**Kick-off: adapter card for four U.2 drives**

Storage builders want to run four U.2 NVMe drives from one PCIe 4.0 x16 slot in a server or workstation. We will make them a PCIe to quad U.2 adapter card, 20,000 a year. It is a mid-priced product: cost matters, but a link that drops out costs the customer more than the card.

**What it connects**
- The customers' host boards can split the slot into four groups of four lanes. Each drive must get four lanes at 16 GT/s, a reset line and its own 100 MHz clock. The slot supplies one clock.
- The customers' cables have SFF-8643 plugs: 36 contacts at 0.75 mm pitch, on two 1.0 mm cards 4.0 mm apart. The drives are inside the case and take their power from the computer's supply.
- The card fits a standard x16 slot (board 1.57 mm thick at the contacts) and a full-height bracket opening (bracket 120 x 18.42 mm, sheet 0.78 to 0.94 mm).

**Limits**
- Apart from the bracket, parts stand at most 14.47 mm above the board's front and 2.67 mm behind its back; the neighbouring cards start there.
- The board is at most 167.65 mm long and reaches at most 68.9 mm above the contact edge, so that the cables can turn under the lid.
- Mass is at most 75 g, since many machines are shipped with the card fitted.
- It draws at most 1 W, in case air of 0 to 55 °C, with no fan of its own.
- A latched cable may be pulled with 50 N.

**Use**
- Someone behind the machine must see a light for each drive.
- Any cable must unplug with the other three in place.
- With the power off, a technician changes the card with one screwdriver.

We make connectors and computer cards. We have machining, die casting, moulding, stamping, plating and surface-mount lines, and buy circuit boards, chips, cable, springs, fasteners and labels from regular suppliers.

## Design

**Splitting the slot without a switch**

The host can already divide its sixteen lanes, so the card only has to carry them. A packet switch would also serve hosts that cannot split the slot, but it takes several watts against a limit of 1 W, and its heat sink would eat into the 75 g. I leave it out. The data pairs are plain copper from slot to port.

The clock does need a chip, because one clock has to become four. A bought buffer in a 48-lead package takes 0.4 W. Four lamps at 4 mA from 3.3 V add 4 x 0.004 x 3.3 = 0.05 W. The card therefore draws about 0.5 W. The buffer's temperature in 55 °C case air has yet to be worked out from its thermal resistance.

**Where four plugs can go**

The drives are inside the case, so the ports face inward. An upright port fails at once: its plug and cable would stand well past the 14.47 mm limit. Right-angle ports lie flat and stand 13.7 mm high.

They could face the card's far end. Four hoods 15.1 mm wide, even touching, need 60.4 mm. Above the body's lower edge at 12.75 mm, that reaches 73.2 mm, past the 68.9 mm limit. So they stand in a row along the top edge, almost directly above the contacts, which keeps the pairs short.

At 20 mm pitch there is 4.9 mm between hoods; at 16 mm there would be 0.9. The mouths end 37.9 mm above the contact edge, 0.4 mm past the board, so the plugs' outer parts hang free of it.

**A low board with a tall ear**

The body stops at 37.5 mm to keep the plugs low. The bracket end needs more height: four lamps 9 mm apart with a screw 9 mm beyond each end take 45 mm, and the body's edge is only 24.75 mm high. An ear 10.75 mm wide, reaching up to 56 mm, carries both.

The hook for the slot's latch ends 145.35 mm from the bracket end, which almost fixes the length. I make the board 150 mm.

It is FR4, planned with six copper layers. Transmit pairs and clocks are to run on top and receive pairs below, each over its own ground plane. This copper isn't in the model yet; its loss at 16 GT/s must be calculated once it is. All soldered parts are on the front, so one reflow does them.

**Making the port**

The card needs 80,000 receptacles a year. Buying them whole would save tools. Making them lets me choose the hole pattern under the port, and 2.88 million contacts a year suit progressive dies.

In straight rows at 0.75 mm pitch, holes of 0.46 mm leave 0.29 mm between them, before any copper ring. I stagger the tails by 0, 0.75 and 1.5 mm. The closest holes are then 1.06 mm apart, which leaves 0.60 mm.

Thirty-six loose contacts would each have to be stitched into the shell. Instead, four flat contacts are moulded into a wafer, and nine wafers make a port. There are three kinds: plus, minus and ground. Plus and minus tails lie equally far to either side of their risers, so their contacts are equally long.

**Contacts that spring and press**

Each contact is 0.2 mm phosphor bronze, bent only in its own plane. Its beam is 7 mm long and tapers from 0.58 to 0.26 mm. I estimate 0.55 N on a 1.0 mm card, and 460 MPa at the largest bend of 0.5 mm; both are still to be tested. Crowns are gold plated and tails tinned, over nickel.

The tails are pressed in, not soldered. The ports can then follow reflow, and there are no joints hidden under the shell to inspect. A tail's eye is 0.54 mm wide for a 0.46 mm hole, and its two 0.15 mm legs close over a 0.24 mm slot.

**Shell, wafers and clip**

Housing and wafers are PPS with 40% glass: stiff, flame retardant and hardly affected by moisture. Each wafer has a tongue in the roof, a key in the front wall and a fin below. The keys sit at three heights, so a wafer in the wrong place will not go home.

A 0.2 mm phosphor bronze clip closes the rear. It hooks behind two barbs below and snaps over two ramps above, so it needs no screws.

**Holding a 50 N pull**

The plug's latch bears on a bar 1.5 mm deep and about 1.0 mm thick, across a 4.1 mm window. As a simply supported beam it sees 50 x 4.1 / 8 = 26 N mm, or about 70 MPa.

The pull acts 13.15 mm above the board and tips the port about its wall's front edge, 2.3 mm ahead of two screws. Each screw carries 50 x 13.15 / 2.3 / 2 = 143 N. Tails alone would be doubtful, at an estimated 3 N each in the rear row. The 2 mm thread-forming screws reach 4.43 mm into the housing, so the thread's shear is about 143 / (π x 2 x 4.43) = 5 MPa.

The card then passes the pull to the chassis screw and the slot's latch. The far port puts 44 N on the board's hook; the near one puts 26 N on the bracket.

**Fixing the bracket in 2.67 mm**

The bracket is 0.9 mm DC01 steel, stamped in a progressive die and nickel plated. Two lugs lie under the board. A nut 2.4 mm high below a lug would reach 3.3 mm behind the board, which is too far. A collar 1.0 mm high, drawn from the lug, gives 1.9 mm of M3 thread, or 3.8 turns. An M3 x 4 screw ends 2.43 mm behind the board; a 5 mm one would reach 3.43.

Side-looking LEDs shine straight through four 2.5 mm holes, so no light pipes are needed.

**Order of assembly**

1. Reflow the chip, LEDs and small parts.
2. Mould the wafers on their contacts, stack nine, slide them into a housing from behind, hook in the clip's foot and swing it shut.
3. Press the four ports into the board. Their pegs are 0.6 mm longer than the tails and find their holes first.
4. Drive the port screws from below.
5. Fit the bracket and its two screws, then the label.

**Check against the brief**

- **Slot and bracket:** met. The board is 1.57 mm thick, the bracket 120 x 18.42 mm in 0.9 mm sheet. Only 0.04 mm is left for strip tolerance and plating, so the strip must be ordered to a close tolerance.
- **Room:** met in front, with 13.7 mm. Behind, 2.43 mm is met only at nominal sizes. An M3 x 4 screw may be 0.24 mm over length, which uses up the room behind, and a thin board takes it past the limit. The screws must be ordered at most 4.0 mm long.
- **Board:** met, at 150 mm long (limit 167.65) and 56 mm high (limit 68.9).
- **SFF-8643 plugs:** to be tested with the customers' cables. Each port has 36 contacts at 0.75 mm pitch and two card slots 4.0 mm apart.
- **Mass and power:** met, at 54 g and 0.5 W.
- **Four lanes at 16 GT/s, clocks and resets:** to be tested on a host with four drives. Lanes may arrive with plus and minus swapped, which PCIe receivers correct.
- **0 to 55 °C:** to be tested.
- **50 N pull:** to be tested. The bar's 70 MPa is moderate for this plastic, but I estimate 105 MPa at the window's corners, and a weld line there would weaken it, so the mould's gate must be placed to keep weld lines out of the bar. If the screws' clamping slips, the two 0.94 mm pegs see 50 / (2 x 0.69) = 36 MPa in shear.
- **Lights:** to be tested with four drives. Each drive has its own LED behind a hole in the bracket.
- **Unplugging one cable:** to be tested with the other three plugged in. A finger doesn't fit the 4.9 mm gaps, so unless the plugs release from above, the pitch must grow.
- **Changing the card:** met. Once the cables are unplugged, one chassis screw and the slot's latch release it.
- **Cost:** not costed.

Two weak spots stay open. A 0.9 mm plug card lying against one wall of its slot leaves the far beams an estimated 0.27 N; contact resistance must be measured at that force, and the beams changed if it is unsteady. And the clip must be swung on; pushed on straight, its foot stays bent, so assembly needs a jig that only lets it swing.

design.py (build123d, millimetres) builds the pieces and their assembly, and ends with product, the parts list, where each made piece names the folder of its shop programs. Its other words: joins: how the copies of a body hold; flexible: thin and springy; order: each copy with the way it comes from, and how far; show: about six seconds of the product at work; stands: false if it is held, hung or bolted down; mounted: what a wall, door or bench holds; part_of: the larger machine; in_place: wound, tied or threaded where it sits; yearly: how many are made in a year; spec: the ratings, loads, sizes and flows of such a product; turn: leaves its place by turning; tools: tool points with their payload.

FILE: design.py
"""PCIe 4.0 x16 adapter card with four SFF-8643 ports for U.2 drives."""
from math import ceil, radians, tan

from build123d import *


# Board. x = 0 is the middle of the key, y = 0 the fingers' edge, z = 0 the back.
BOARD_T = 1.57  # PCIe CEM card
TAB_X = (-12.15, 72.15)  # PCIe CEM x16 edge, with its key and bevel
KEY_W, KEY_TOP = 1.9, 8.4
TAB_CHAMFER = 0.5
BEVEL, BEVEL_ANGLE = 1.3, 20
CARD_X = (-57.15, 92.85)
CARD_BOTTOM, FOOT_Y = 12.75, 4.5
GUARD_X = (-23.8, -15.8)  # keeps the card out of a PCI slot
RELIEF_W, RELIEF_TOP = 3.65, 9.4
HOOK_Y, HOOK_TIP, HOOK_NOTCH_X, HOOK_CHAMFER = (3, 7.75), 88.2, 82.3, 0.8  # for the x16 slot's latch
CARD_TOP, EAR_X, EAR_TOP = 37.5, -46.4, 56
CORNER_R, NOTCH_R = 2.5, 1
EAR_MID = (FOOT_Y + EAR_TOP) / 2
SCREW_X, SCREW_PITCH, SCREW_HOLE = -51.75, 45, 3.2
SCREW_L, SCREW_HEAD = 4, (5.6, 2.4)
SCREW_YS = [EAR_MID - SCREW_PITCH / 2, EAR_MID + SCREW_PITCH / 2]
PORTS, PORT_X, PORT_Y, PORT_PITCH = 4, 6.6, 14.2, 20
PORT_XS = [PORT_X + i * PORT_PITCH for i in range(PORTS)]
LED_X, LED_PITCH = -53.2, 9
LED_YS = [EAR_MID + (i - (PORTS - 1) / 2) * LED_PITCH for i in range(PORTS)]
CHIP_AT = (-24.1, 25.9)

# Bracket, PCIe CEM full height. x = 0 is the strip's middle, y = 0 the flange's seat, z = 0 the outer face.
SHEET, BEND_R = 0.9, 0.8  # CEM allows 0.78 to 0.94
BEND_OUT = BEND_R + SHEET
BRACKET_L, BRACKET_W = 120, 18.42
BRACKET_X, BRACKET_Y = -59.05, 104.86  # outer face and seat, from the key and the fingers' edge
TONGUE_W, SHOULDER_Y = 10.2, -108.6
TIP_L, TIP_ANGLE, TIP_R = 4.5, 5, 1.5
FLANGE_X, FLANGE_L, FLANGE_CHAMFER = (-6.67, 12.38), 11.43, 1.5
JOG_Y = -2
NOTCH_W, NOTCH_AT = 4.42, 5.08  # for the chassis screw, 6-32 or M3
SLOT_X, SLOT_W, SLOT_DEPTH = 2.7, 3.05, 3.94
LIP_Y, LIP_H = (-100.4, -9.4), 3.4
LUG_W = 6.5  # two lugs under the board; a second lip runs from the upper one to the flange
THREAD, COLLAR_H = 3, 1  # drawn as high as the strip allows and tapped M3, for screws set to 0.5 N m
BEND_RELIEF_W, BEND_RELIEF_DEPTH = 1.2, 2.2
LAMP_HOLE = 2.5  # one before each LED
BLANK_R, LIP_R = 0.4, 1
EDGE = BRACKET_W / 2
BEND_X = EDGE - BEND_OUT
LUG_YS = [y - BRACKET_Y for y in SCREW_YS]
LUG_HOLE_AT = SCREW_X - BRACKET_X - BEND_OUT
# Where the strip's sides are folded: the lip, the lower lug, and the upper lug with the second lip.
FOLDS = [(-1, *LIP_Y), (1, LUG_YS[0] - LUG_W / 2, LUG_YS[0] + LUG_W / 2), (1, LUG_YS[1] - LUG_W / 2, LIP_Y[1])]

# Port, an SFF-8643 right-angle receptacle. x = 0 is its middle, y = 0 its rear, z = 0 the board's face.
DRAFT = 0.5
BODY_W, BODY_L, BODY_H = 9.1, 12, 11.2
HOOD_W, HOOD_L, HOOD_H, HOOD_T = 15.1, 11.2, 13.7, 1.1
BROW_W, BROW_L = 7, 0.5
LATCH_W, LATCH_L, LATCH_Y, LATCH_R = 4.1, 1.8, 21.3, 0.4  # window for an SFF-8643 plug's latch
LATCH_RAMP_L, LATCH_RAMP_H = 0.3, 0.2
TRACK_DEPTH = 0.15
RECESS_W, RECESS_L, RECESS_Y, RECESS_DEPTH = 8.8, 2.3, 14.3, 1
CORE_X, CORE_W, CORE_H, CORE_ZS, CORE_DEPTH = 5.9, 1.6, 1.5, (9.7, 12.1), 2.8
FRONT_CORE_Z = 7.2  # a third pocket in each cheek, from the front
FLUTE_W, FLUTE_H, FLUTE_Z, FLUTE_PITCH, FLUTE_DEPTH = 0.7, 2.8, 6.6, 1.2, 0.8
SLIT_W, SLIT_H, SLIT_DEPTH = 3, 0.5, 0.5
CATCH_W, CATCH_L, CATCH_H, CATCH_X, CATCH_Y = 1.4, 1.2, 0.3, 2.5, 1.6
CATCH_ROOM = 0.35  # a ramp ends short of its window's front edge, so that the clip can bow as it snaps over
BARB_W, BARB_L, BARB_H, BARB_X, BARB_Y = 0.6, 0.5, 0.2, 3.95, 1.3  # under the side walls, for the clip's foot
HEEL_L, HEEL_H = 2, 2.5  # the step under the rear, into which the clip hooks
WALL_L, RAIL_W, RAIL_H = 4.6, 1.2, 2.5
NOSE_W, NOSE_H, NOSE_Z, NOSE_L = 8.95, 7.6, 6.55, 6  # SFF-8643 snout
PADDLE_W, PADDLE_L, PADDLE_GAP, PADDLE_PITCH, PADDLE_LEAD = 7.85, 7, 1.2, 4, 0.2  # SFF-8643 slots for two 1.0 cards
STOP_W, STOP_H = 3, 1  # a rib under the nose meets the latch of a plug that is upside down
GROOVE_W, GROOVE_H, GROOVE_Y, ROOT_ROOM_H = 0.3, 2.3, 16.2, 2.6  # the beams lift freely in grooves without draft
TIP_ROOM_L, TIP_ROOM_H, TIP_ROOM_Z = 0.9, 3.5, 2.2  # at the front they open through the nose, for the beams' tips
PEGS = [(4, 5.3), (0, 16.2)]  # they enter the board before the tails
PEG_D, PEG_L, PEG_TIP, PEG_HOLE = 0.94, 2.8, 0.25, 1
FIX_X, FIX_Y, FIX_D, FIX_L, FIX_PILOT, FIX_HOLE = 5.5, 14.3, 2, 6, 1.7, 2.4  # screws from below
FIX_DEPTH, FIX_HEAD = 5.5, (3.8, 1.66)
COLUMNS, CONTACT_PITCH = 9, 0.75  # SFF-8643
SEAM = 0.15
WAFER_L, WAFER_H, WAFER_T, WAFER_PLAY = 14.4, 9.95, 0.74, 0.05  # the thickness is an upper limit
# Each wafer is held on pitch by its own tongue in the roof, key in the wall and fin in the clip's comb
GUIDE_T, GUIDE_H, GUIDE_PLAY, FIN_Y = 0.35, 0.3, 0.04, 1
TAB_L, TAB_H, TAB_ZS = 1.2, 0.8, {"plus": 1.5, "minus": 2, "ground": 1}  # a key seats only in its own kind's pocket
FUNNEL_W, FUNNEL_L = 0.1, 0.4  # lead-in at each side of a groove
PINCH_D, PINCH_SPAN = 0.5, 3.5  # the mould's pins hold the contacts against the melt
STRIP, CONTACT_W, CONTACT_R = 0.2, 0.4, 0.5  # contacts and clip are of spring-hard strip
# A 1.0 card bends a beam 0.4, at 0.55 N; a 0.9 card on the slot's far wall still 0.2, at 0.27 N; the most is 0.5, at 460 MPa.
BEAM_L, BEAM_LEAD, ANCHOR_L, BEAM_R = 7, 0.9, 1.1, 0.05  # a beam tapers, dips to its crown and ends behind the slot's wall
BEAM_ROOT, BEAM_KNEE, BEAM_CROWN, BEAM_TIP = (0.9, 0.58), (0.55, 0.26), (0.16, 0.26), (0.8, 0.18)  # from the card's middle, depth
ROWS, ROW_Y, ROW_PITCH, JOG_Z, SLANT_Z = "DCBA", 3, 3.1, 1.7, 3
TAIL_W, TAIL_L, TAIL_NECK, TAIL_TIP, TAIL_HOLE = 0.54, 2.2, 0.36, 0.1, 0.46  # press-fit in a plated hole of +-0.05
EYE_W, EYE_L, EYE_Z, EYE_SWELL, EYE_END, EYE_R = 0.24, 1.7, -0.85, 0.3, 0.1, 0.04  # only the middle of its two legs meets the hole
CLIP_L, CLIP_HOOK, CLIP_R, CLIP_TOP, CATCH_PLAY = 2.8, 1.9, 0.4, 11.1, 0.1
CLIP_WINDOW_W, CLIP_WINDOW_H, CLIP_WINDOW_Z = 7.6, 4, 8
WALL_FRONT, HOOD_FRONT, STACK_W = BODY_L + WALL_L, BODY_L + HOOD_L, COLUMNS * CONTACT_PITCH
NOSE_FRONT, GUIDE_W = WALL_FRONT + NOSE_L, GUIDE_T + GUIDE_PLAY
PADDLE_ZS = [NOSE_Z - PADDLE_PITCH / 2, NOSE_Z + PADDLE_PITCH / 2]
# The wafers repeat plus, minus, ground. Their tails are staggered, so that the board's pairs can pass between them.
STAGGER = {"plus": 1, "minus": 0, "ground": 2}
# SFF-8643 counts the columns from the left as one looks into the mouth, so column 1 lies at +x.
WAFERS = [(((COLUMNS - 1) / 2 - i) * CONTACT_PITCH, list(STAGGER)[i % len(STAGGER)]) for i in range(COLUMNS)]
TAILS = {f"{row}{n}": (x, ROW_Y + i * ROW_PITCH + STAGGER[kind] * CONTACT_PITCH)
         for i, row in enumerate(ROWS) for n, (x, kind) in enumerate(WAFERS, 1)}

# Clock buffer (TSSOP-48), its label, and the side-looking LED.
CHIP_W, CHIP_L, CHIP_H, CHIP_LIFT, CHIP_CHAMFER = 6.1, 12.5, 1.1, 0.1, 0.15
LEADS, LEAD_PITCH, LEAD_SPAN, LEAD_W, LEAD_T, LEAD_FOOT = 24, 0.5, 8.1, 0.22, 0.15, 0.6
LABEL_W, LABEL_L, LABEL_T, LABEL_Y = 6, 10, 0.1, 1.2
LED_W, LED_BASE, LED_H, LED_BODY_W, LED_BODY_L, LED_LENS_D, LED_L = 3, 0.5, 2, 2.2, 1.35, 1.8, 2.6
LAMP_X = EDGE - SHEET - BOARD_T - LED_H / 2

ON_FLOOR = (Align.CENTER, Align.CENTER, Align.MIN)
FROM_REAR = (Align.CENTER, Align.MIN, Align.MIN)
ON_EDGE = (Align.CENTER, Align.MIN)
CEILING = Plane(Location((0, WAFER_L, WAFER_H + GUIDE_H), (-DRAFT, 0, 0)))  # of the roof's grooves, which press the wafers home


def outline(*corners):
    """A polygon from corners (x, y), or (x, y, radius) where they are rounded."""
    with BuildSketch() as shape:
        Polygon(*[c[:2] for c in corners], align=None)
        for x, y, radius in (c for c in corners if len(c) == 3):
            fillet(shape.vertices().sort_by_distance((x, y, 0))[0], radius)
    return shape.sketch


def board_outline():
    (left, right), (tab_left, tab_right), (hook_low, hook_high) = CARD_X, TAB_X, HOOK_Y
    c, key, hook_left = TAB_CHAMFER, KEY_W / 2, tab_right + RELIEF_W
    with BuildSketch() as shape:
        add(outline(
            (left, FOOT_Y, CORNER_R), (EAR_X, FOOT_Y, CORNER_R), (EAR_X, CARD_BOTTOM, CORNER_R),
            (GUARD_X[0], CARD_BOTTOM, CORNER_R), (GUARD_X[0], FOOT_Y), (tab_left, FOOT_Y),
            (tab_left, c), (tab_left + c, 0), (-key - c, 0), (-key, c), (key, c), (key + c, 0),
            (tab_right - c, 0), (tab_right, c), (tab_right, hook_low + HOOK_CHAMFER),
            (hook_left, hook_low + HOOK_CHAMFER), (hook_left + HOOK_CHAMFER, hook_low),
            (HOOK_TIP - HOOK_CHAMFER, hook_low), (HOOK_TIP, hook_low + HOOK_CHAMFER), (HOOK_TIP, hook_high),
            (HOOK_NOTCH_X, hook_high, NOTCH_R), (HOOK_NOTCH_X, CARD_BOTTOM, NOTCH_R), (right, CARD_BOTTOM),
            (right, CARD_TOP, CORNER_R), (EAR_X, CARD_TOP, CORNER_R), (EAR_X, EAR_TOP, CORNER_R),
            (left, EAR_TOP, CORNER_R)))
        for x, width, top in ((0, KEY_W, KEY_TOP), (tab_left - RELIEF_W / 2, RELIEF_W, CARD_BOTTOM),
                              (tab_right + RELIEF_W / 2, RELIEF_W, RELIEF_TOP)):
            with Locations((x, 0)):
                SlotOverall(2 * top, width, rotation=90, mode=Mode.SUBTRACT)
    return shape.sketch


def make_board():
    with BuildPart() as board:
        with BuildSketch():
            add(board_outline())
            with Locations([(SCREW_X, y) for y in SCREW_YS]):
                Circle(SCREW_HOLE / 2, mode=Mode.SUBTRACT)
            with Locations([(x, PORT_Y) for x in PORT_XS]):
                with Locations(*TAILS.values()):
                    Circle(TAIL_HOLE / 2, mode=Mode.SUBTRACT)
                with Locations((-FIX_X, FIX_Y), (FIX_X, FIX_Y)):
                    Circle(FIX_HOLE / 2, mode=Mode.SUBTRACT)
                with Locations(PEGS):
                    Circle(PEG_HOLE / 2, mode=Mode.SUBTRACT)
        extrude(amount=BOARD_T)
        drop = BEVEL * tan(radians(BEVEL_ANGLE))
        with BuildSketch(Plane.YZ.offset(TAB_X[0])):
            Polygon((0, 0), (BEVEL, 0), (0, drop), align=None)
            Polygon((0, BOARD_T), (0, BOARD_T - drop), (BEVEL, BOARD_T), align=None)
        extrude(amount=TAB_X[1] - TAB_X[0], mode=Mode.SUBTRACT)
    return board.part


def bracket_strip():
    """The bracket's face, between the bends."""
    tongue, tip = TONGUE_W / 2, TIP_L - BRACKET_L
    (near, far), r = FLANGE_X, BLANK_R
    with BuildSketch() as strip:
        add(outline(
            (-tongue, tip), (tongue, tip), (tongue, SHOULDER_Y - (EDGE - tongue), r), (EDGE, SHOULDER_Y, r),
            (EDGE, JOG_Y - (far - EDGE), r), (far, JOG_Y, r), (far, -BEND_R), (near, -BEND_R), (near, JOG_Y, r),
            (-EDGE, JOG_Y - (near + EDGE), r), (-EDGE, SHOULDER_Y, r), (-tongue, SHOULDER_Y - (EDGE - tongue), r)))
        for side, low, high in FOLDS:
            with Locations((side * EDGE, (low + high) / 2)):
                Rectangle(2 * BEND_OUT, high - low, mode=Mode.SUBTRACT)
                with GridLocations(0, high - low + BEND_RELIEF_W, 1, 2):
                    SlotOverall(2 * BEND_RELIEF_DEPTH, BEND_RELIEF_W, mode=Mode.SUBTRACT)
    return strip.sketch


def bracket_flaps():
    """Each flap as (place, width, angle, shape). Its x lies along the bend, and y = 0 is where the bend ends."""
    flange_w, flange_mid, reach = FLANGE_X[1] - FLANGE_X[0], sum(FLANGE_X) / 2, FLANGE_L - BEND_R
    sides = []
    for side, low, high in FOLDS:
        with BuildSketch() as fold:
            Rectangle(high - low, LIP_H - BEND_OUT, align=ON_EDGE)
            fillet(fold.vertices().group_by(Axis.Y)[-1], LIP_R)
            if side > 0:
                with Locations(((high - low - LUG_W) / 2, 0)):
                    Rectangle(LUG_W, LUG_HOLE_AT, align=ON_EDGE)
                    with Locations((0, LUG_HOLE_AT)):
                        Circle(LUG_W / 2)
        sides.append((Location((side * BEND_X, (low + high) / 2), -90 * side), high - low, 90, fold.sketch))
    with BuildSketch() as flange:
        Rectangle(flange_w, reach, align=ON_EDGE)
        chamfer(flange.vertices().group_by(Axis.Y)[-1], FLANGE_CHAMFER)
        with Locations((flange_w / 2, NOTCH_AT - BEND_R)):
            SlotOverall(2 * (FLANGE_X[1] - EDGE) + NOTCH_W, NOTCH_W, mode=Mode.SUBTRACT)
        with Locations((SLOT_X - flange_mid, reach)):
            RectangleRounded(SLOT_W, 2 * SLOT_DEPTH, BLANK_R, mode=Mode.SUBTRACT)
    with BuildSketch() as tip:
        Rectangle(TONGUE_W, TIP_L, align=ON_EDGE)
        fillet(tip.vertices().group_by(Axis.Y)[-1], TIP_R)
    return [*sides, (Location((flange_mid, -BEND_R)), flange_w, -90, flange.sketch),
            (Location((0, TIP_L - BRACKET_L), 180), TONGUE_W, TIP_ANGLE, tip.sketch)]


def folded(width, angle, shape):
    """A flap with its bend, which starts on the x axis; a positive angle folds up."""
    hinge = Axis((0, 0, BEND_OUT), (1, 0, 0)) if angle > 0 else Axis((0, 0, -BEND_R), (-1, 0, 0))
    with BuildPart() as flap:
        with BuildSketch(Plane.XZ):
            Rectangle(width, SHEET, align=ON_EDGE)
        revolve(axis=hinge, revolution_arc=abs(angle))
        extrude(shape.rotate(hinge, abs(angle)), SHEET)
    return flap.part


def make_bracket():
    strip, flaps = bracket_strip(), [place * folded(*flap) for place, *flap in bracket_flaps()]
    with BuildPart() as bracket:
        extrude(strip, SHEET)
        add(flaps)
        with Locations([(LAMP_X, y - BRACKET_Y, SHEET) for y in LED_YS]):
            Hole(LAMP_HOLE / 2, SHEET)
        with Locations([Plane.YZ.offset(EDGE).location * Pos(y, SCREW_X - BRACKET_X) for y in LUG_YS]):
            Cylinder((THREAD + SHEET) / 2, COLLAR_H, align=ON_FLOOR)
            Hole(THREAD / 2, SHEET + COLLAR_H)
    return bracket.part


def across(y):
    """A plane across the receptacle, facing its rear."""
    return Plane.XZ.offset(-y)


def funnel(width, mouth, end):
    """A groove's plan along y, with a lead-in at its mouth."""
    side = [(width / 2 + FUNNEL_W, mouth), (width / 2, mouth + (FUNNEL_L if end > mouth else -FUNNEL_L)), (width / 2, end)]
    corners = side + [(-x, y) for x, y in reversed(side)]
    return outline(*(corners if end > mouth else reversed(corners)))


def make_housing():
    """The receptacle's shell: rear body, wall, latch hood and nose."""
    slope = tan(radians(DRAFT))
    half, half_front = HOOD_W / 2, HOOD_W / 2 - WALL_L * slope
    with BuildPart() as housing:
        with BuildSketch(across(BODY_L)):  # body
            Rectangle(BODY_W, BODY_H, align=ON_EDGE)
        extrude(amount=BODY_L - STRIP, taper=DRAFT)
        Box(BODY_W, HEEL_L, HEEL_H, align=FROM_REAR, mode=Mode.SUBTRACT)
        rear = housing.faces().sort_by(Axis.Y)[0].edges().filter_by(Axis.X).sort_by(Axis.Z)
        fillet([rear[0], rear[-1]], CLIP_R)
        for x, y, z, width, length, rise in ((CATCH_X, CATCH_Y - CATCH_ROOM / 2, CLIP_TOP, CATCH_W, CATCH_L - CATCH_ROOM, CATCH_H),
                                             (BARB_X, BARB_Y, HEEL_H, BARB_W, BARB_L, -BARB_H)):  # ramps for the clip
            with BuildSketch(Plane.YZ.offset(-x), Plane.YZ.offset(x)):
                with Locations((y - length / 2, z)):
                    Polygon((0, 0), (length, 0), (length, rise), (length - abs(rise), rise), align=None)
            extrude(amount=width / 2, both=True)
        with BuildSketch():  # wall
            Polygon((-half, BODY_L), (half, BODY_L), (half_front, WALL_FRONT), (-half_front, WALL_FRONT), align=None)
        extrude(amount=HOOD_H)
        with BuildSketch(across(WALL_FRONT)):  # hood with its two rails
            with Locations((0, HOOD_H - RAIL_H)):
                Rectangle(2 * half_front, RAIL_H, align=ON_EDGE)
                Rectangle(2 * (half_front - RAIL_W), RAIL_H - HOOD_T, align=ON_EDGE, mode=Mode.SUBTRACT)
        extrude(amount=WALL_FRONT - HOOD_FRONT, taper=DRAFT)
        drop = (HOOD_FRONT - WALL_FRONT) * slope
        with Locations((0, HOOD_FRONT, HOOD_H - HOOD_T + drop)):
            Box(BROW_W, BROW_L, HOOD_T - 2 * drop, align=FROM_REAR)
        with BuildSketch(across(WALL_FRONT)):  # nose, and the rib under it
            with Locations((0, NOSE_Z)):
                Rectangle(NOSE_W, NOSE_H)
            Rectangle(STOP_W, STOP_H, align=ON_EDGE)
        extrude(amount=-NOSE_L, taper=DRAFT)
        with BuildSketch(Plane.XY.offset(HOOD_H)):
            with Locations((0, LATCH_Y)):
                RectangleRounded(LATCH_W, LATCH_L, LATCH_R)
        extrude(amount=-HOOD_T, mode=Mode.SUBTRACT)
        with BuildSketch(Plane.YZ):  # lead-in for the latch
            with Locations((HOOD_FRONT + BROW_L, HOOD_H - HOOD_T + drop)):
                Polygon((0, 0), (0, LATCH_RAMP_H), (-LATCH_RAMP_L, 0), align=None)
        extrude(amount=LATCH_W / 2, both=True, mode=Mode.SUBTRACT)
        with Locations((0, RECESS_Y, HOOD_H)):
            Box(RECESS_W, RECESS_L, 2 * RECESS_DEPTH, mode=Mode.SUBTRACT)
        with Locations((0, (RECESS_Y + LATCH_Y) / 2, HOOD_H)):
            Box(LATCH_W, LATCH_Y - RECESS_Y, 2 * TRACK_DEPTH, mode=Mode.SUBTRACT)
        with Locations(*[(0, BODY_L, z) for z in CORE_ZS], (0, WALL_FRONT, FRONT_CORE_Z)), GridLocations(2 * CORE_X, 0, 2, 1):  # cored pockets
            Box(CORE_W, 2 * CORE_DEPTH, CORE_H, mode=Mode.SUBTRACT)
        with Locations([(x, BODY_L, FLUTE_Z) for x in (-CORE_X, CORE_X)]), GridLocations(FLUTE_PITCH, 0, 2, 1):
            Box(FLUTE_W, 2 * FLUTE_DEPTH, FLUTE_H, mode=Mode.SUBTRACT)
        with Locations((0, BODY_L, BODY_H)):
            Box(SLIT_W, SLIT_DEPTH, SLIT_H, align=FROM_REAR, mode=Mode.SUBTRACT)
        add(wafer_room(), mode=Mode.SUBTRACT)
        with Locations([(0, NOSE_FRONT - PADDLE_L / 2, z) for z in PADDLE_ZS]):  # card slots
            Box(PADDLE_W, PADDLE_L, PADDLE_GAP, mode=Mode.SUBTRACT)
        with BuildSketch(across(NOSE_FRONT)):
            with Locations([(0, z) for z in PADDLE_ZS]):
                Rectangle(PADDLE_W + 2 * PADDLE_LEAD, PADDLE_GAP + 2 * PADDLE_LEAD)
        extrude(amount=PADDLE_LEAD, taper=45, mode=Mode.SUBTRACT)
        with Locations((-FIX_X, FIX_Y), (FIX_X, FIX_Y)):
            Cylinder(FIX_PILOT / 2, FIX_DEPTH, align=ON_FLOOR, mode=Mode.SUBTRACT)
        with BuildSketch(Plane.XY.offset(STOP_H)):  # pegs
            with Locations(PEGS):
                Circle(PEG_D / 2)
        extrude(amount=-STOP_H - PEG_L)
        chamfer(housing.edges().group_by(Axis.Z)[0], PEG_TIP)
    return housing.part

def wafer_room():
    """Open to the rear and below. Each wafer has a groove for its tongue, a pocket for its key and grooves for its beams."""
    flare = 2 * WAFER_L * tan(radians(DRAFT))
    with BuildPart() as room:
        with BuildSketch(across(0)):
            Rectangle(STACK_W + WAFER_PLAY + flare, 2 * (WAFER_H + WAFER_PLAY) + flare)
        extrude(amount=-WAFER_L, taper=DRAFT)
        for x, _ in WAFERS:
            extrude(Pos(x, 0, WAFER_H) * funnel(GUIDE_W, STRIP, WAFER_L), 2 * GUIDE_H)
        split(bisect_by=CEILING, keep=Keep.BOTTOM)
        with Locations([(0, (WAFER_L + GROOVE_Y) / 2, z) for z in PADDLE_ZS]):  # round the beams' roots
            Box(STACK_W, GROOVE_Y - WAFER_L, ROOT_ROOM_H)
        for x, kind in WAFERS:
            extrude(Pos(x, 0, TAB_ZS[kind]) * funnel(GUIDE_W, WAFER_L, WAFER_L + TAB_L + WAFER_PLAY), (TAB_H + GUIDE_PLAY) / 2, both=True)
            for z in PADDLE_ZS:
                extrude(Pos(x, 0, z) * funnel(GROOVE_W, GROOVE_Y, NOSE_FRONT), GROOVE_H / 2, both=True)
            with Locations([(x, NOSE_FRONT - TIP_ROOM_L / 2, NOSE_Z + z) for z in (-TIP_ROOM_Z, TIP_ROOM_Z)]):
                Box(GROOVE_W, TIP_ROOM_L, TIP_ROOM_H)
    return room.part


def card_side(row):
    """The middle of the card that a row touches, and 1 if it lies above it, -1 below."""
    i = ROWS.index(row)
    return PADDLE_ZS[1 - i // 2], (1, -1)[i % 2]


def contact_line(row, kind):
    """A contact's centre line as (y, z), from the board to the beam's anchor. Plus and minus are equally long."""
    (card, side), first = card_side(row), ROW_Y + ROWS.index(row) * ROW_PITCH
    tail, riser, level = first + STAGGER[kind] * CONTACT_PITCH, first + CONTACT_PITCH / 2, card + side * BEAM_ROOT[0]
    slant = (level - SLANT_Z) / 2
    return [(tail, 0), (tail, JOG_Z - abs(tail - riser)), (riser, JOG_Z), (riser, level - slant), (riser + slant, level),
            (WAFER_L - ANCHOR_L, level)]


def contact_outline(row, kind):
    body, (card, side), crown = contact_line(row, kind), card_side(row), WAFER_L + BEAM_L
    beam = [(WAFER_L - ANCHOR_L, BEAM_ROOT[0], CONTACT_W), (WAFER_L - ANCHOR_L + CONTACT_W, *BEAM_ROOT), (WAFER_L, *BEAM_ROOT),
            (crown - BEAM_LEAD, *BEAM_KNEE, CONTACT_R), (crown, *BEAM_CROWN, CONTACT_R), (crown + BEAM_LEAD, *BEAM_TIP, BEAM_R)]
    upper, lower = [[(y, card + side * off + edge * depth / 2, *radius) for y, off, depth, *radius in beam] for edge in (1, -1)]
    ends, swell = (EYE_Z - EYE_L / 2, EYE_Z + EYE_L / 2), (EYE_Z - EYE_SWELL / 2, EYE_Z + EYE_SWELL / 2)
    tail = [(TAIL_TIP / 2, -TAIL_L), (TAIL_NECK / 2, ends[0]), *[(TAIL_W / 2, z) for z in swell], (CONTACT_W / 2, ends[1])]
    eye = [(EYE_END / 2, ends[0], EYE_R), *[(EYE_W / 2, z) for z in swell], (EYE_END / 2, ends[1], EYE_R)]
    with BuildSketch() as shape:
        with BuildLine():
            FilletPolyline(*body, radius=CONTACT_R)
            offset(amount=CONTACT_W / 2)
        make_face()
        add(outline(*lower, *reversed(upper)))
        with Locations(body[0]):  # eye of the needle
            for half, mode in ((tail, Mode.ADD), (eye, Mode.SUBTRACT)):
                add(outline(*half, *[(-y, *rest) for y, *rest in reversed(half)]), mode=mode)
    return shape.sketch


def make_contact(row, kind):
    with BuildPart() as contact:
        extrude(Plane.YZ * contact_outline(row, kind), STRIP / 2, both=True)
    return contact.part


def pinch_points(row, kind):
    """Evenly spaced along a contact, between its tail and its beam."""
    line = Wire.make_polygon(contact_line(row, kind), close=False)
    spans = ceil(line.length / PINCH_SPAN)
    return [line @ (i / spans) for i in range(1, spans)]


def make_wafer(kind):
    """Moulded round one column of four contacts."""
    with BuildPart() as wafer:
        with Locations((0, STRIP + CLIP_R, WAFER_H)):  # tongue and key, pointed in front
            Box(GUIDE_T, WAFER_L - STRIP - CLIP_R, 2 * GUIDE_H, align=FROM_REAR)
        split(bisect_by=CEILING, keep=Keep.BOTTOM)
        with Locations((0, WAFER_L, TAB_ZS[kind] - TAB_H / 2)):
            Box(GUIDE_T, TAB_L, TAB_H, align=FROM_REAR)
        chamfer([edge for solid in wafer.solids() for edge in solid.edges().filter_by(Axis.Z).group_by(Axis.Y)[-1]], FUNNEL_W)
        with Locations((0, FIN_Y, HEEL_H - GUIDE_H)):  # fin
            Box(GUIDE_T, HEEL_L - FIN_Y, GUIDE_H, align=FROM_REAR)
        with BuildSketch(Plane.YZ):
            add(outline((HEEL_L, 0), (WAFER_L, 0), (WAFER_L, WAFER_H), (STRIP, WAFER_H), (STRIP, HEEL_H, CLIP_R), (HEEL_L, HEEL_H)))
            with Locations([point for row in ROWS for point in pinch_points(row, kind)]):
                Circle(PINCH_D / 2, mode=Mode.SUBTRACT)
        extrude(amount=WAFER_T / 2, both=True)
        with BuildSketch():
            with Locations((-WAFER_T / 2, STRIP), (WAFER_T / 2, STRIP)):
                RegularPolygon(SEAM, 4)
        extrude(amount=WAFER_H, mode=Mode.SUBTRACT)
        add([make_contact(row, kind) for row in ROWS], mode=Mode.SUBTRACT)
    return wafer.part


def foot_cuts():
    """The comb and the two windows in the clip's foot, in plan."""
    with BuildSketch() as cuts:
        with Locations([(x, 0) for x, _ in WAFERS]):
            add(funnel(GUIDE_W, CLIP_HOOK, FIN_Y - CATCH_PLAY))
        with Locations((-BARB_X, BARB_Y), (BARB_X, BARB_Y)):
            Rectangle(BARB_W + GUIDE_PLAY, BARB_L + CATCH_PLAY)
    return cuts.sketch


def make_clip():
    """Hooks behind the housing's barbs below, snaps over its ramps above, and keeps the wafers in."""
    top, foot, r = CLIP_TOP + STRIP, HEEL_H - STRIP, CLIP_R + STRIP
    with BuildPart() as clip:
        section = outline((0, foot, r), (CLIP_HOOK, foot), (CLIP_HOOK, HEEL_H), (STRIP, HEEL_H, CLIP_R),
                          (STRIP, CLIP_TOP, CLIP_R), (CLIP_L, CLIP_TOP), (CLIP_L, top), (0, top, r))
        extrude(Plane.YZ * section, BODY_W / 2, both=True)
        with BuildSketch(across(STRIP)):
            with Locations((0, CLIP_WINDOW_Z)):
                RectangleRounded(CLIP_WINDOW_W, CLIP_WINDOW_H, STRIP)
        extrude(amount=STRIP, mode=Mode.SUBTRACT)
        with Locations((-CATCH_X, CATCH_Y, CLIP_TOP), (CATCH_X, CATCH_Y, CLIP_TOP)):
            Box(CATCH_W + CATCH_PLAY, CATCH_L + CATCH_PLAY, STRIP, align=ON_FLOOR, mode=Mode.SUBTRACT)
        extrude(Pos(0, 0, foot) * foot_cuts(), STRIP, mode=Mode.SUBTRACT)
    return clip.part


def make_chip():
    knee, toe, top = LEAD_SPAN / 2 - LEAD_FOOT, LEAD_SPAN / 2, (CHIP_H + CHIP_LIFT + LEAD_T) / 2
    with BuildPart() as chip:
        with Locations((0, 0, CHIP_LIFT)):
            Box(CHIP_W, CHIP_L, CHIP_H - CHIP_LIFT, align=ON_FLOOR)
        chamfer(chip.edges().group_by(Axis.Z)[-1], CHIP_CHAMFER)
        with BuildSketch([Plane.XZ.offset((i - (LEADS - 1) / 2) * LEAD_PITCH) for i in range(LEADS)]):  # gull-wing leads
            Polygon((0, top - LEAD_T), (knee - LEAD_T, top - LEAD_T), (knee, 0), (toe, 0), (toe, LEAD_T),
                    (knee + LEAD_T, LEAD_T), (knee, top), (0, top), align=None)
            mirror(about=Plane.YZ)
        extrude(amount=LEAD_W / 2, both=True)
    return chip.part


def make_label():
    with BuildPart() as label:
        with BuildSketch():
            Ellipse(LABEL_W / 2, LABEL_L / 2)
        extrude(amount=LABEL_T)
    return label.part


def make_led():
    """It looks toward -x."""
    with BuildPart() as led:
        Box(LED_BASE, LED_W, LED_H, align=ON_FLOOR)
        Box(LED_BODY_L, LED_BODY_W, LED_H, align=(Align.MAX, Align.CENTER, Align.MIN))
        with BuildSketch(Plane.XY.offset(LED_H / 2)):
            with Locations((-LED_L / 2, 0)):
                SlotOverall(LED_L, LED_LENS_D)
            split(bisect_by=Plane.XZ)
        revolve(axis=Axis((0, 0, LED_H / 2), (1, 0, 0)))
    return led.part


def make_screw(d, length, head_d, head_h):
    """Pan head with a cross recess."""
    with BuildPart() as screw:
        Cylinder(head_d / 2, head_h, align=ON_FLOOR)
        fillet(screw.edges().sort_by(Axis.Z)[-1], head_h / 2)
        with BuildSketch(Plane.XY.offset(head_h)):
            Rectangle(d, d / 4)
            Rectangle(d / 4, d)
        extrude(amount=-head_h / 2, mode=Mode.SUBTRACT)
        with BuildSketch():
            Circle(d / 2)
        extrude(amount=-length)
    return screw.part


BACK_Z = FLANGE_X[1] - EDGE + SHEET  # the board lies on the bracket's lugs
FACE_Z = BACK_Z + BOARD_T

if __name__ == "__main__":
    housing, clip, led = make_housing(), make_clip(), make_led()
    wafer = {kind: make_wafer(kind) for kind in STAGGER}
    contact = {(row, kind): make_contact(row, kind) for row in ROWS for kind in STAGGER}
    bracket_screw, port_screw = make_screw(THREAD, SCREW_L, *SCREW_HEAD), make_screw(FIX_D, FIX_L, *FIX_HEAD)
    ports = [Location((x, PORT_Y, FACE_Z)) for x in PORT_XS]
    column = {kind: [port * Pos(x, 0) for port in ports for x, k in WAFERS if k == kind] for kind in STAGGER}
    assembly = Compound(children=[
        Location((0, 0, BACK_Z)) * make_board(),  # Board-1
        Location((BRACKET_X, BRACKET_Y, FLANGE_X[1]), (0, 90, 0)) * make_bracket(),  # Bracket-1
        *[Location((SCREW_X, y, FACE_Z)) * bracket_screw for y in SCREW_YS],  # Bracket screw
        *[port * housing for port in ports],  # Port housing
        *[port * clip for port in ports],  # Wafer clip
        *[at * wafer["plus"] for at in column["plus"]],  # Plus wafer
        *[at * wafer["minus"] for at in column["minus"]],  # Minus wafer
        *[at * wafer["ground"] for at in column["ground"]],  # Ground wafer
        *[at * contact["A", "plus"] for at in column["plus"]],  # Plus contact A
        *[at * contact["B", "plus"] for at in column["plus"]],  # Plus contact B
        *[at * contact["C", "plus"] for at in column["plus"]],  # Plus contact C
        *[at * contact["D", "plus"] for at in column["plus"]],  # Plus contact D
        *[at * contact["A", "minus"] for at in column["minus"]],  # Minus contact A
        *[at * contact["B", "minus"] for at in column["minus"]],  # Minus contact B
        *[at * contact["C", "minus"] for at in column["minus"]],  # Minus contact C
        *[at * contact["D", "minus"] for at in column["minus"]],  # Minus contact D
        *[at * contact["A", "ground"] for at in column["ground"]],  # Ground contact A
        *[at * contact["B", "ground"] for at in column["ground"]],  # Ground contact B
        *[at * contact["C", "ground"] for at in column["ground"]],  # Ground contact C
        *[at * contact["D", "ground"] for at in column["ground"]],  # Ground contact D
        *[port * Location((x, FIX_Y, -BOARD_T), (180, 0, 0)) * port_screw for port in ports for x in (-FIX_X, FIX_X)],  # Port screw
        Location((*CHIP_AT, FACE_Z)) * make_chip(),  # Clock buffer-1
        Location((CHIP_AT[0], CHIP_AT[1] + LABEL_Y, FACE_Z + CHIP_H)) * make_label(),  # Label-1
        *[Location((LED_X, y, FACE_Z)) * led for y in LED_YS],  # LED
    ])

NUMBERS = range(1, PORTS + 1)
KINDS = [kind.capitalize() for kind in STAGGER]
# Each port's nine wafers, each with its four contacts.
STACKS = {n: {f"{kind} wafer-{i}": [f"{kind} contact {row}-{i}" for row in ROWS]
              for i in range(3 * n - 2, 3 * n + 1) for kind in KINDS} for n in NUMBERS}
CONTACTS = [(contact, wafer) for stack in STACKS.values() for wafer, four in stack.items() for contact in four]
PLASTIC = "PPS-GF40"
product = {
    "name": "PCIe x16 to quad U.2 adapter card",
    "yearly": 20000,
    "pieces": {
        "Board": {"folder": "board", "material": "FR4", "finish": "#2b2b2d plastic"},
        "Bracket": {"folder": "bracket", "material": "steel DC01", "finish": "nickel"},
        "Bracket screw": {"bought": "ISO7045 M3x4", "finish": "nickel"},
        "Port housing": {"folder": "housing", "material": PLASTIC, "finish": "#45464a plastic"},
        "Wafer clip": {"folder": "clip", "material": "phosphor bronze", "finish": "tin", "flexible": True},
        **{f"{kind} wafer": {"folder": f"wafer_{kind}".lower(), "material": PLASTIC, "finish": "#dcb883 plastic"} for kind in KINDS},
        **{f"{kind} contact {row}": {"folder": f"contact_{kind}_{row}".lower(), "material": "phosphor bronze", "finish": "gold"}
           for kind in KINDS for row in ROWS},
        "Port screw": {"bought": "TAPPING 2x6"},
        "Clock buffer": {"bought": "PCIe 4.0 HCSL clock buffer chip, TSSOP-48, 3.3 V 0.4 W", "finish": "#3c3c3e plastic", "grams": 0.2},
        "Label": {"bought": "self-adhesive oval label 6 x 10", "material": "card", "finish": "white plastic", "grams": 0.01},
        "LED": {"bought": "side-looking SMD LED 3.0 x 2.8 x 2.0, green, 2.1 V 4 mA", "finish": "#b9b27a plastic", "grams": 0.02},
    },
    "joins": [*[[wafer, contact, "overmould"] for contact, wafer in CONTACTS],
              *[[contact, "Board-1", "press"] for contact, _ in CONTACTS],
              *[[f"Wafer clip-{n}", f"Port housing-{n}", "snap"] for n in NUMBERS],
              *[[f"LED-{n}", "Board-1", "solder"] for n in NUMBERS],
              ["Clock buffer-1", "Board-1", "solder"], ["Label-1", "Clock buffer-1", "glue"]],
    "order": [
        {"put": ["Board-1"]},  # with its small parts; they, the chip and the LEDs are reflowed together
        {"put": ["Clock buffer-1"], "from": [0, 0, 1], "travel": 10},
        {"put": [f"LED-{n}" for n in NUMBERS], "from": [0, 0, 1], "travel": 10},
        # A wafer is injection moulded on its four contacts, which come as one lead frame; its carrier is then cut off
        *[{"group": wafer.lower(), "steps": [
            {"put": four[::2]}, {"put": four[1::2], "from": [1, 0, 0], "travel": 2}, {"put": [wafer], "in_place": "poured"}]}
          for stack in STACKS.values() for wafer, four in stack.items()],
        *[{"group": f"stack {n}", "steps": [{"put": [f"@{wafer.lower()}"], "from": [-1, 0, 0], "travel": 5} for wafer in STACKS[n]]}
          for n in NUMBERS],
        *[{"group": f"port {n}", "steps": [
            {"put": [f"Port housing-{n}"]},
            {"put": [f"@stack {n}"], "from": [0, -1, 0], "travel": 25},
            {"put": [f"Wafer clip-{n}"], "path": [[0, 0, -GUIDE_H], [0, -6, 0]],  # hooked on by its foot, then swung shut
             "turn": {"at": [0, PORT_Y + CLIP_HOOK, FACE_Z + HEEL_H], "axis": [1, 0, 0], "angle": 20}}]} for n in NUMBERS],
        *[{"put": [f"@port {n}"], "from": [0, 0, 1], "travel": 20} for n in NUMBERS],
        {"put": [f"Port screw-{n + 1}" for n in range(2 * PORTS)], "from": [0, 0, -1], "travel": 15},
        {"put": ["Bracket-1"], "from": [-1, 0, 0], "travel": 20},
        {"put": ["Bracket screw-1", "Bracket screw-2"], "from": [0, 0, 1], "travel": 25},
        {"put": ["Label-1"], "from": [0, 0, 1], "travel": 10},
    ],
    "show": [{"light": True, "seconds": 2}, {"light": False, "seconds": 1}, {"light": True, "seconds": 3}],  # each LED follows its own drive
    "stands": False,
    "mounted": ["Bracket-1"],  # the host's slot holds the board's tab too, and takes the plugs' push
    "part_of": "server or workstation",
    "spec": {
        "mates": [["Board-1", "PCIe card"], ["Bracket-1", "PCIe bracket"], ["Port housing-1", "SFF-8643"]],  # the four ports are alike
        "swap": {"pull": [0, 1, 0], "grip": "Bracket-1", "tools": True},  # power off; the screw and the latch are the host's
        "air": {"in": [1, 0, 0], "watts": 0.5, "rise": 10},
        "loads": [{"on": "Port housing-1", "newtons": 50, "way": [0, 1, 0],  # a latched cable is pulled
                   "at": [PORT_X, PORT_Y + LATCH_Y + LATCH_L / 2, FACE_Z + HOOD_H - HOOD_T / 2]}],
        "volts": 3.3, "watts": 0.5, "grams": 54, "ambient": 55, "celsius": [0, 55],
    },
}
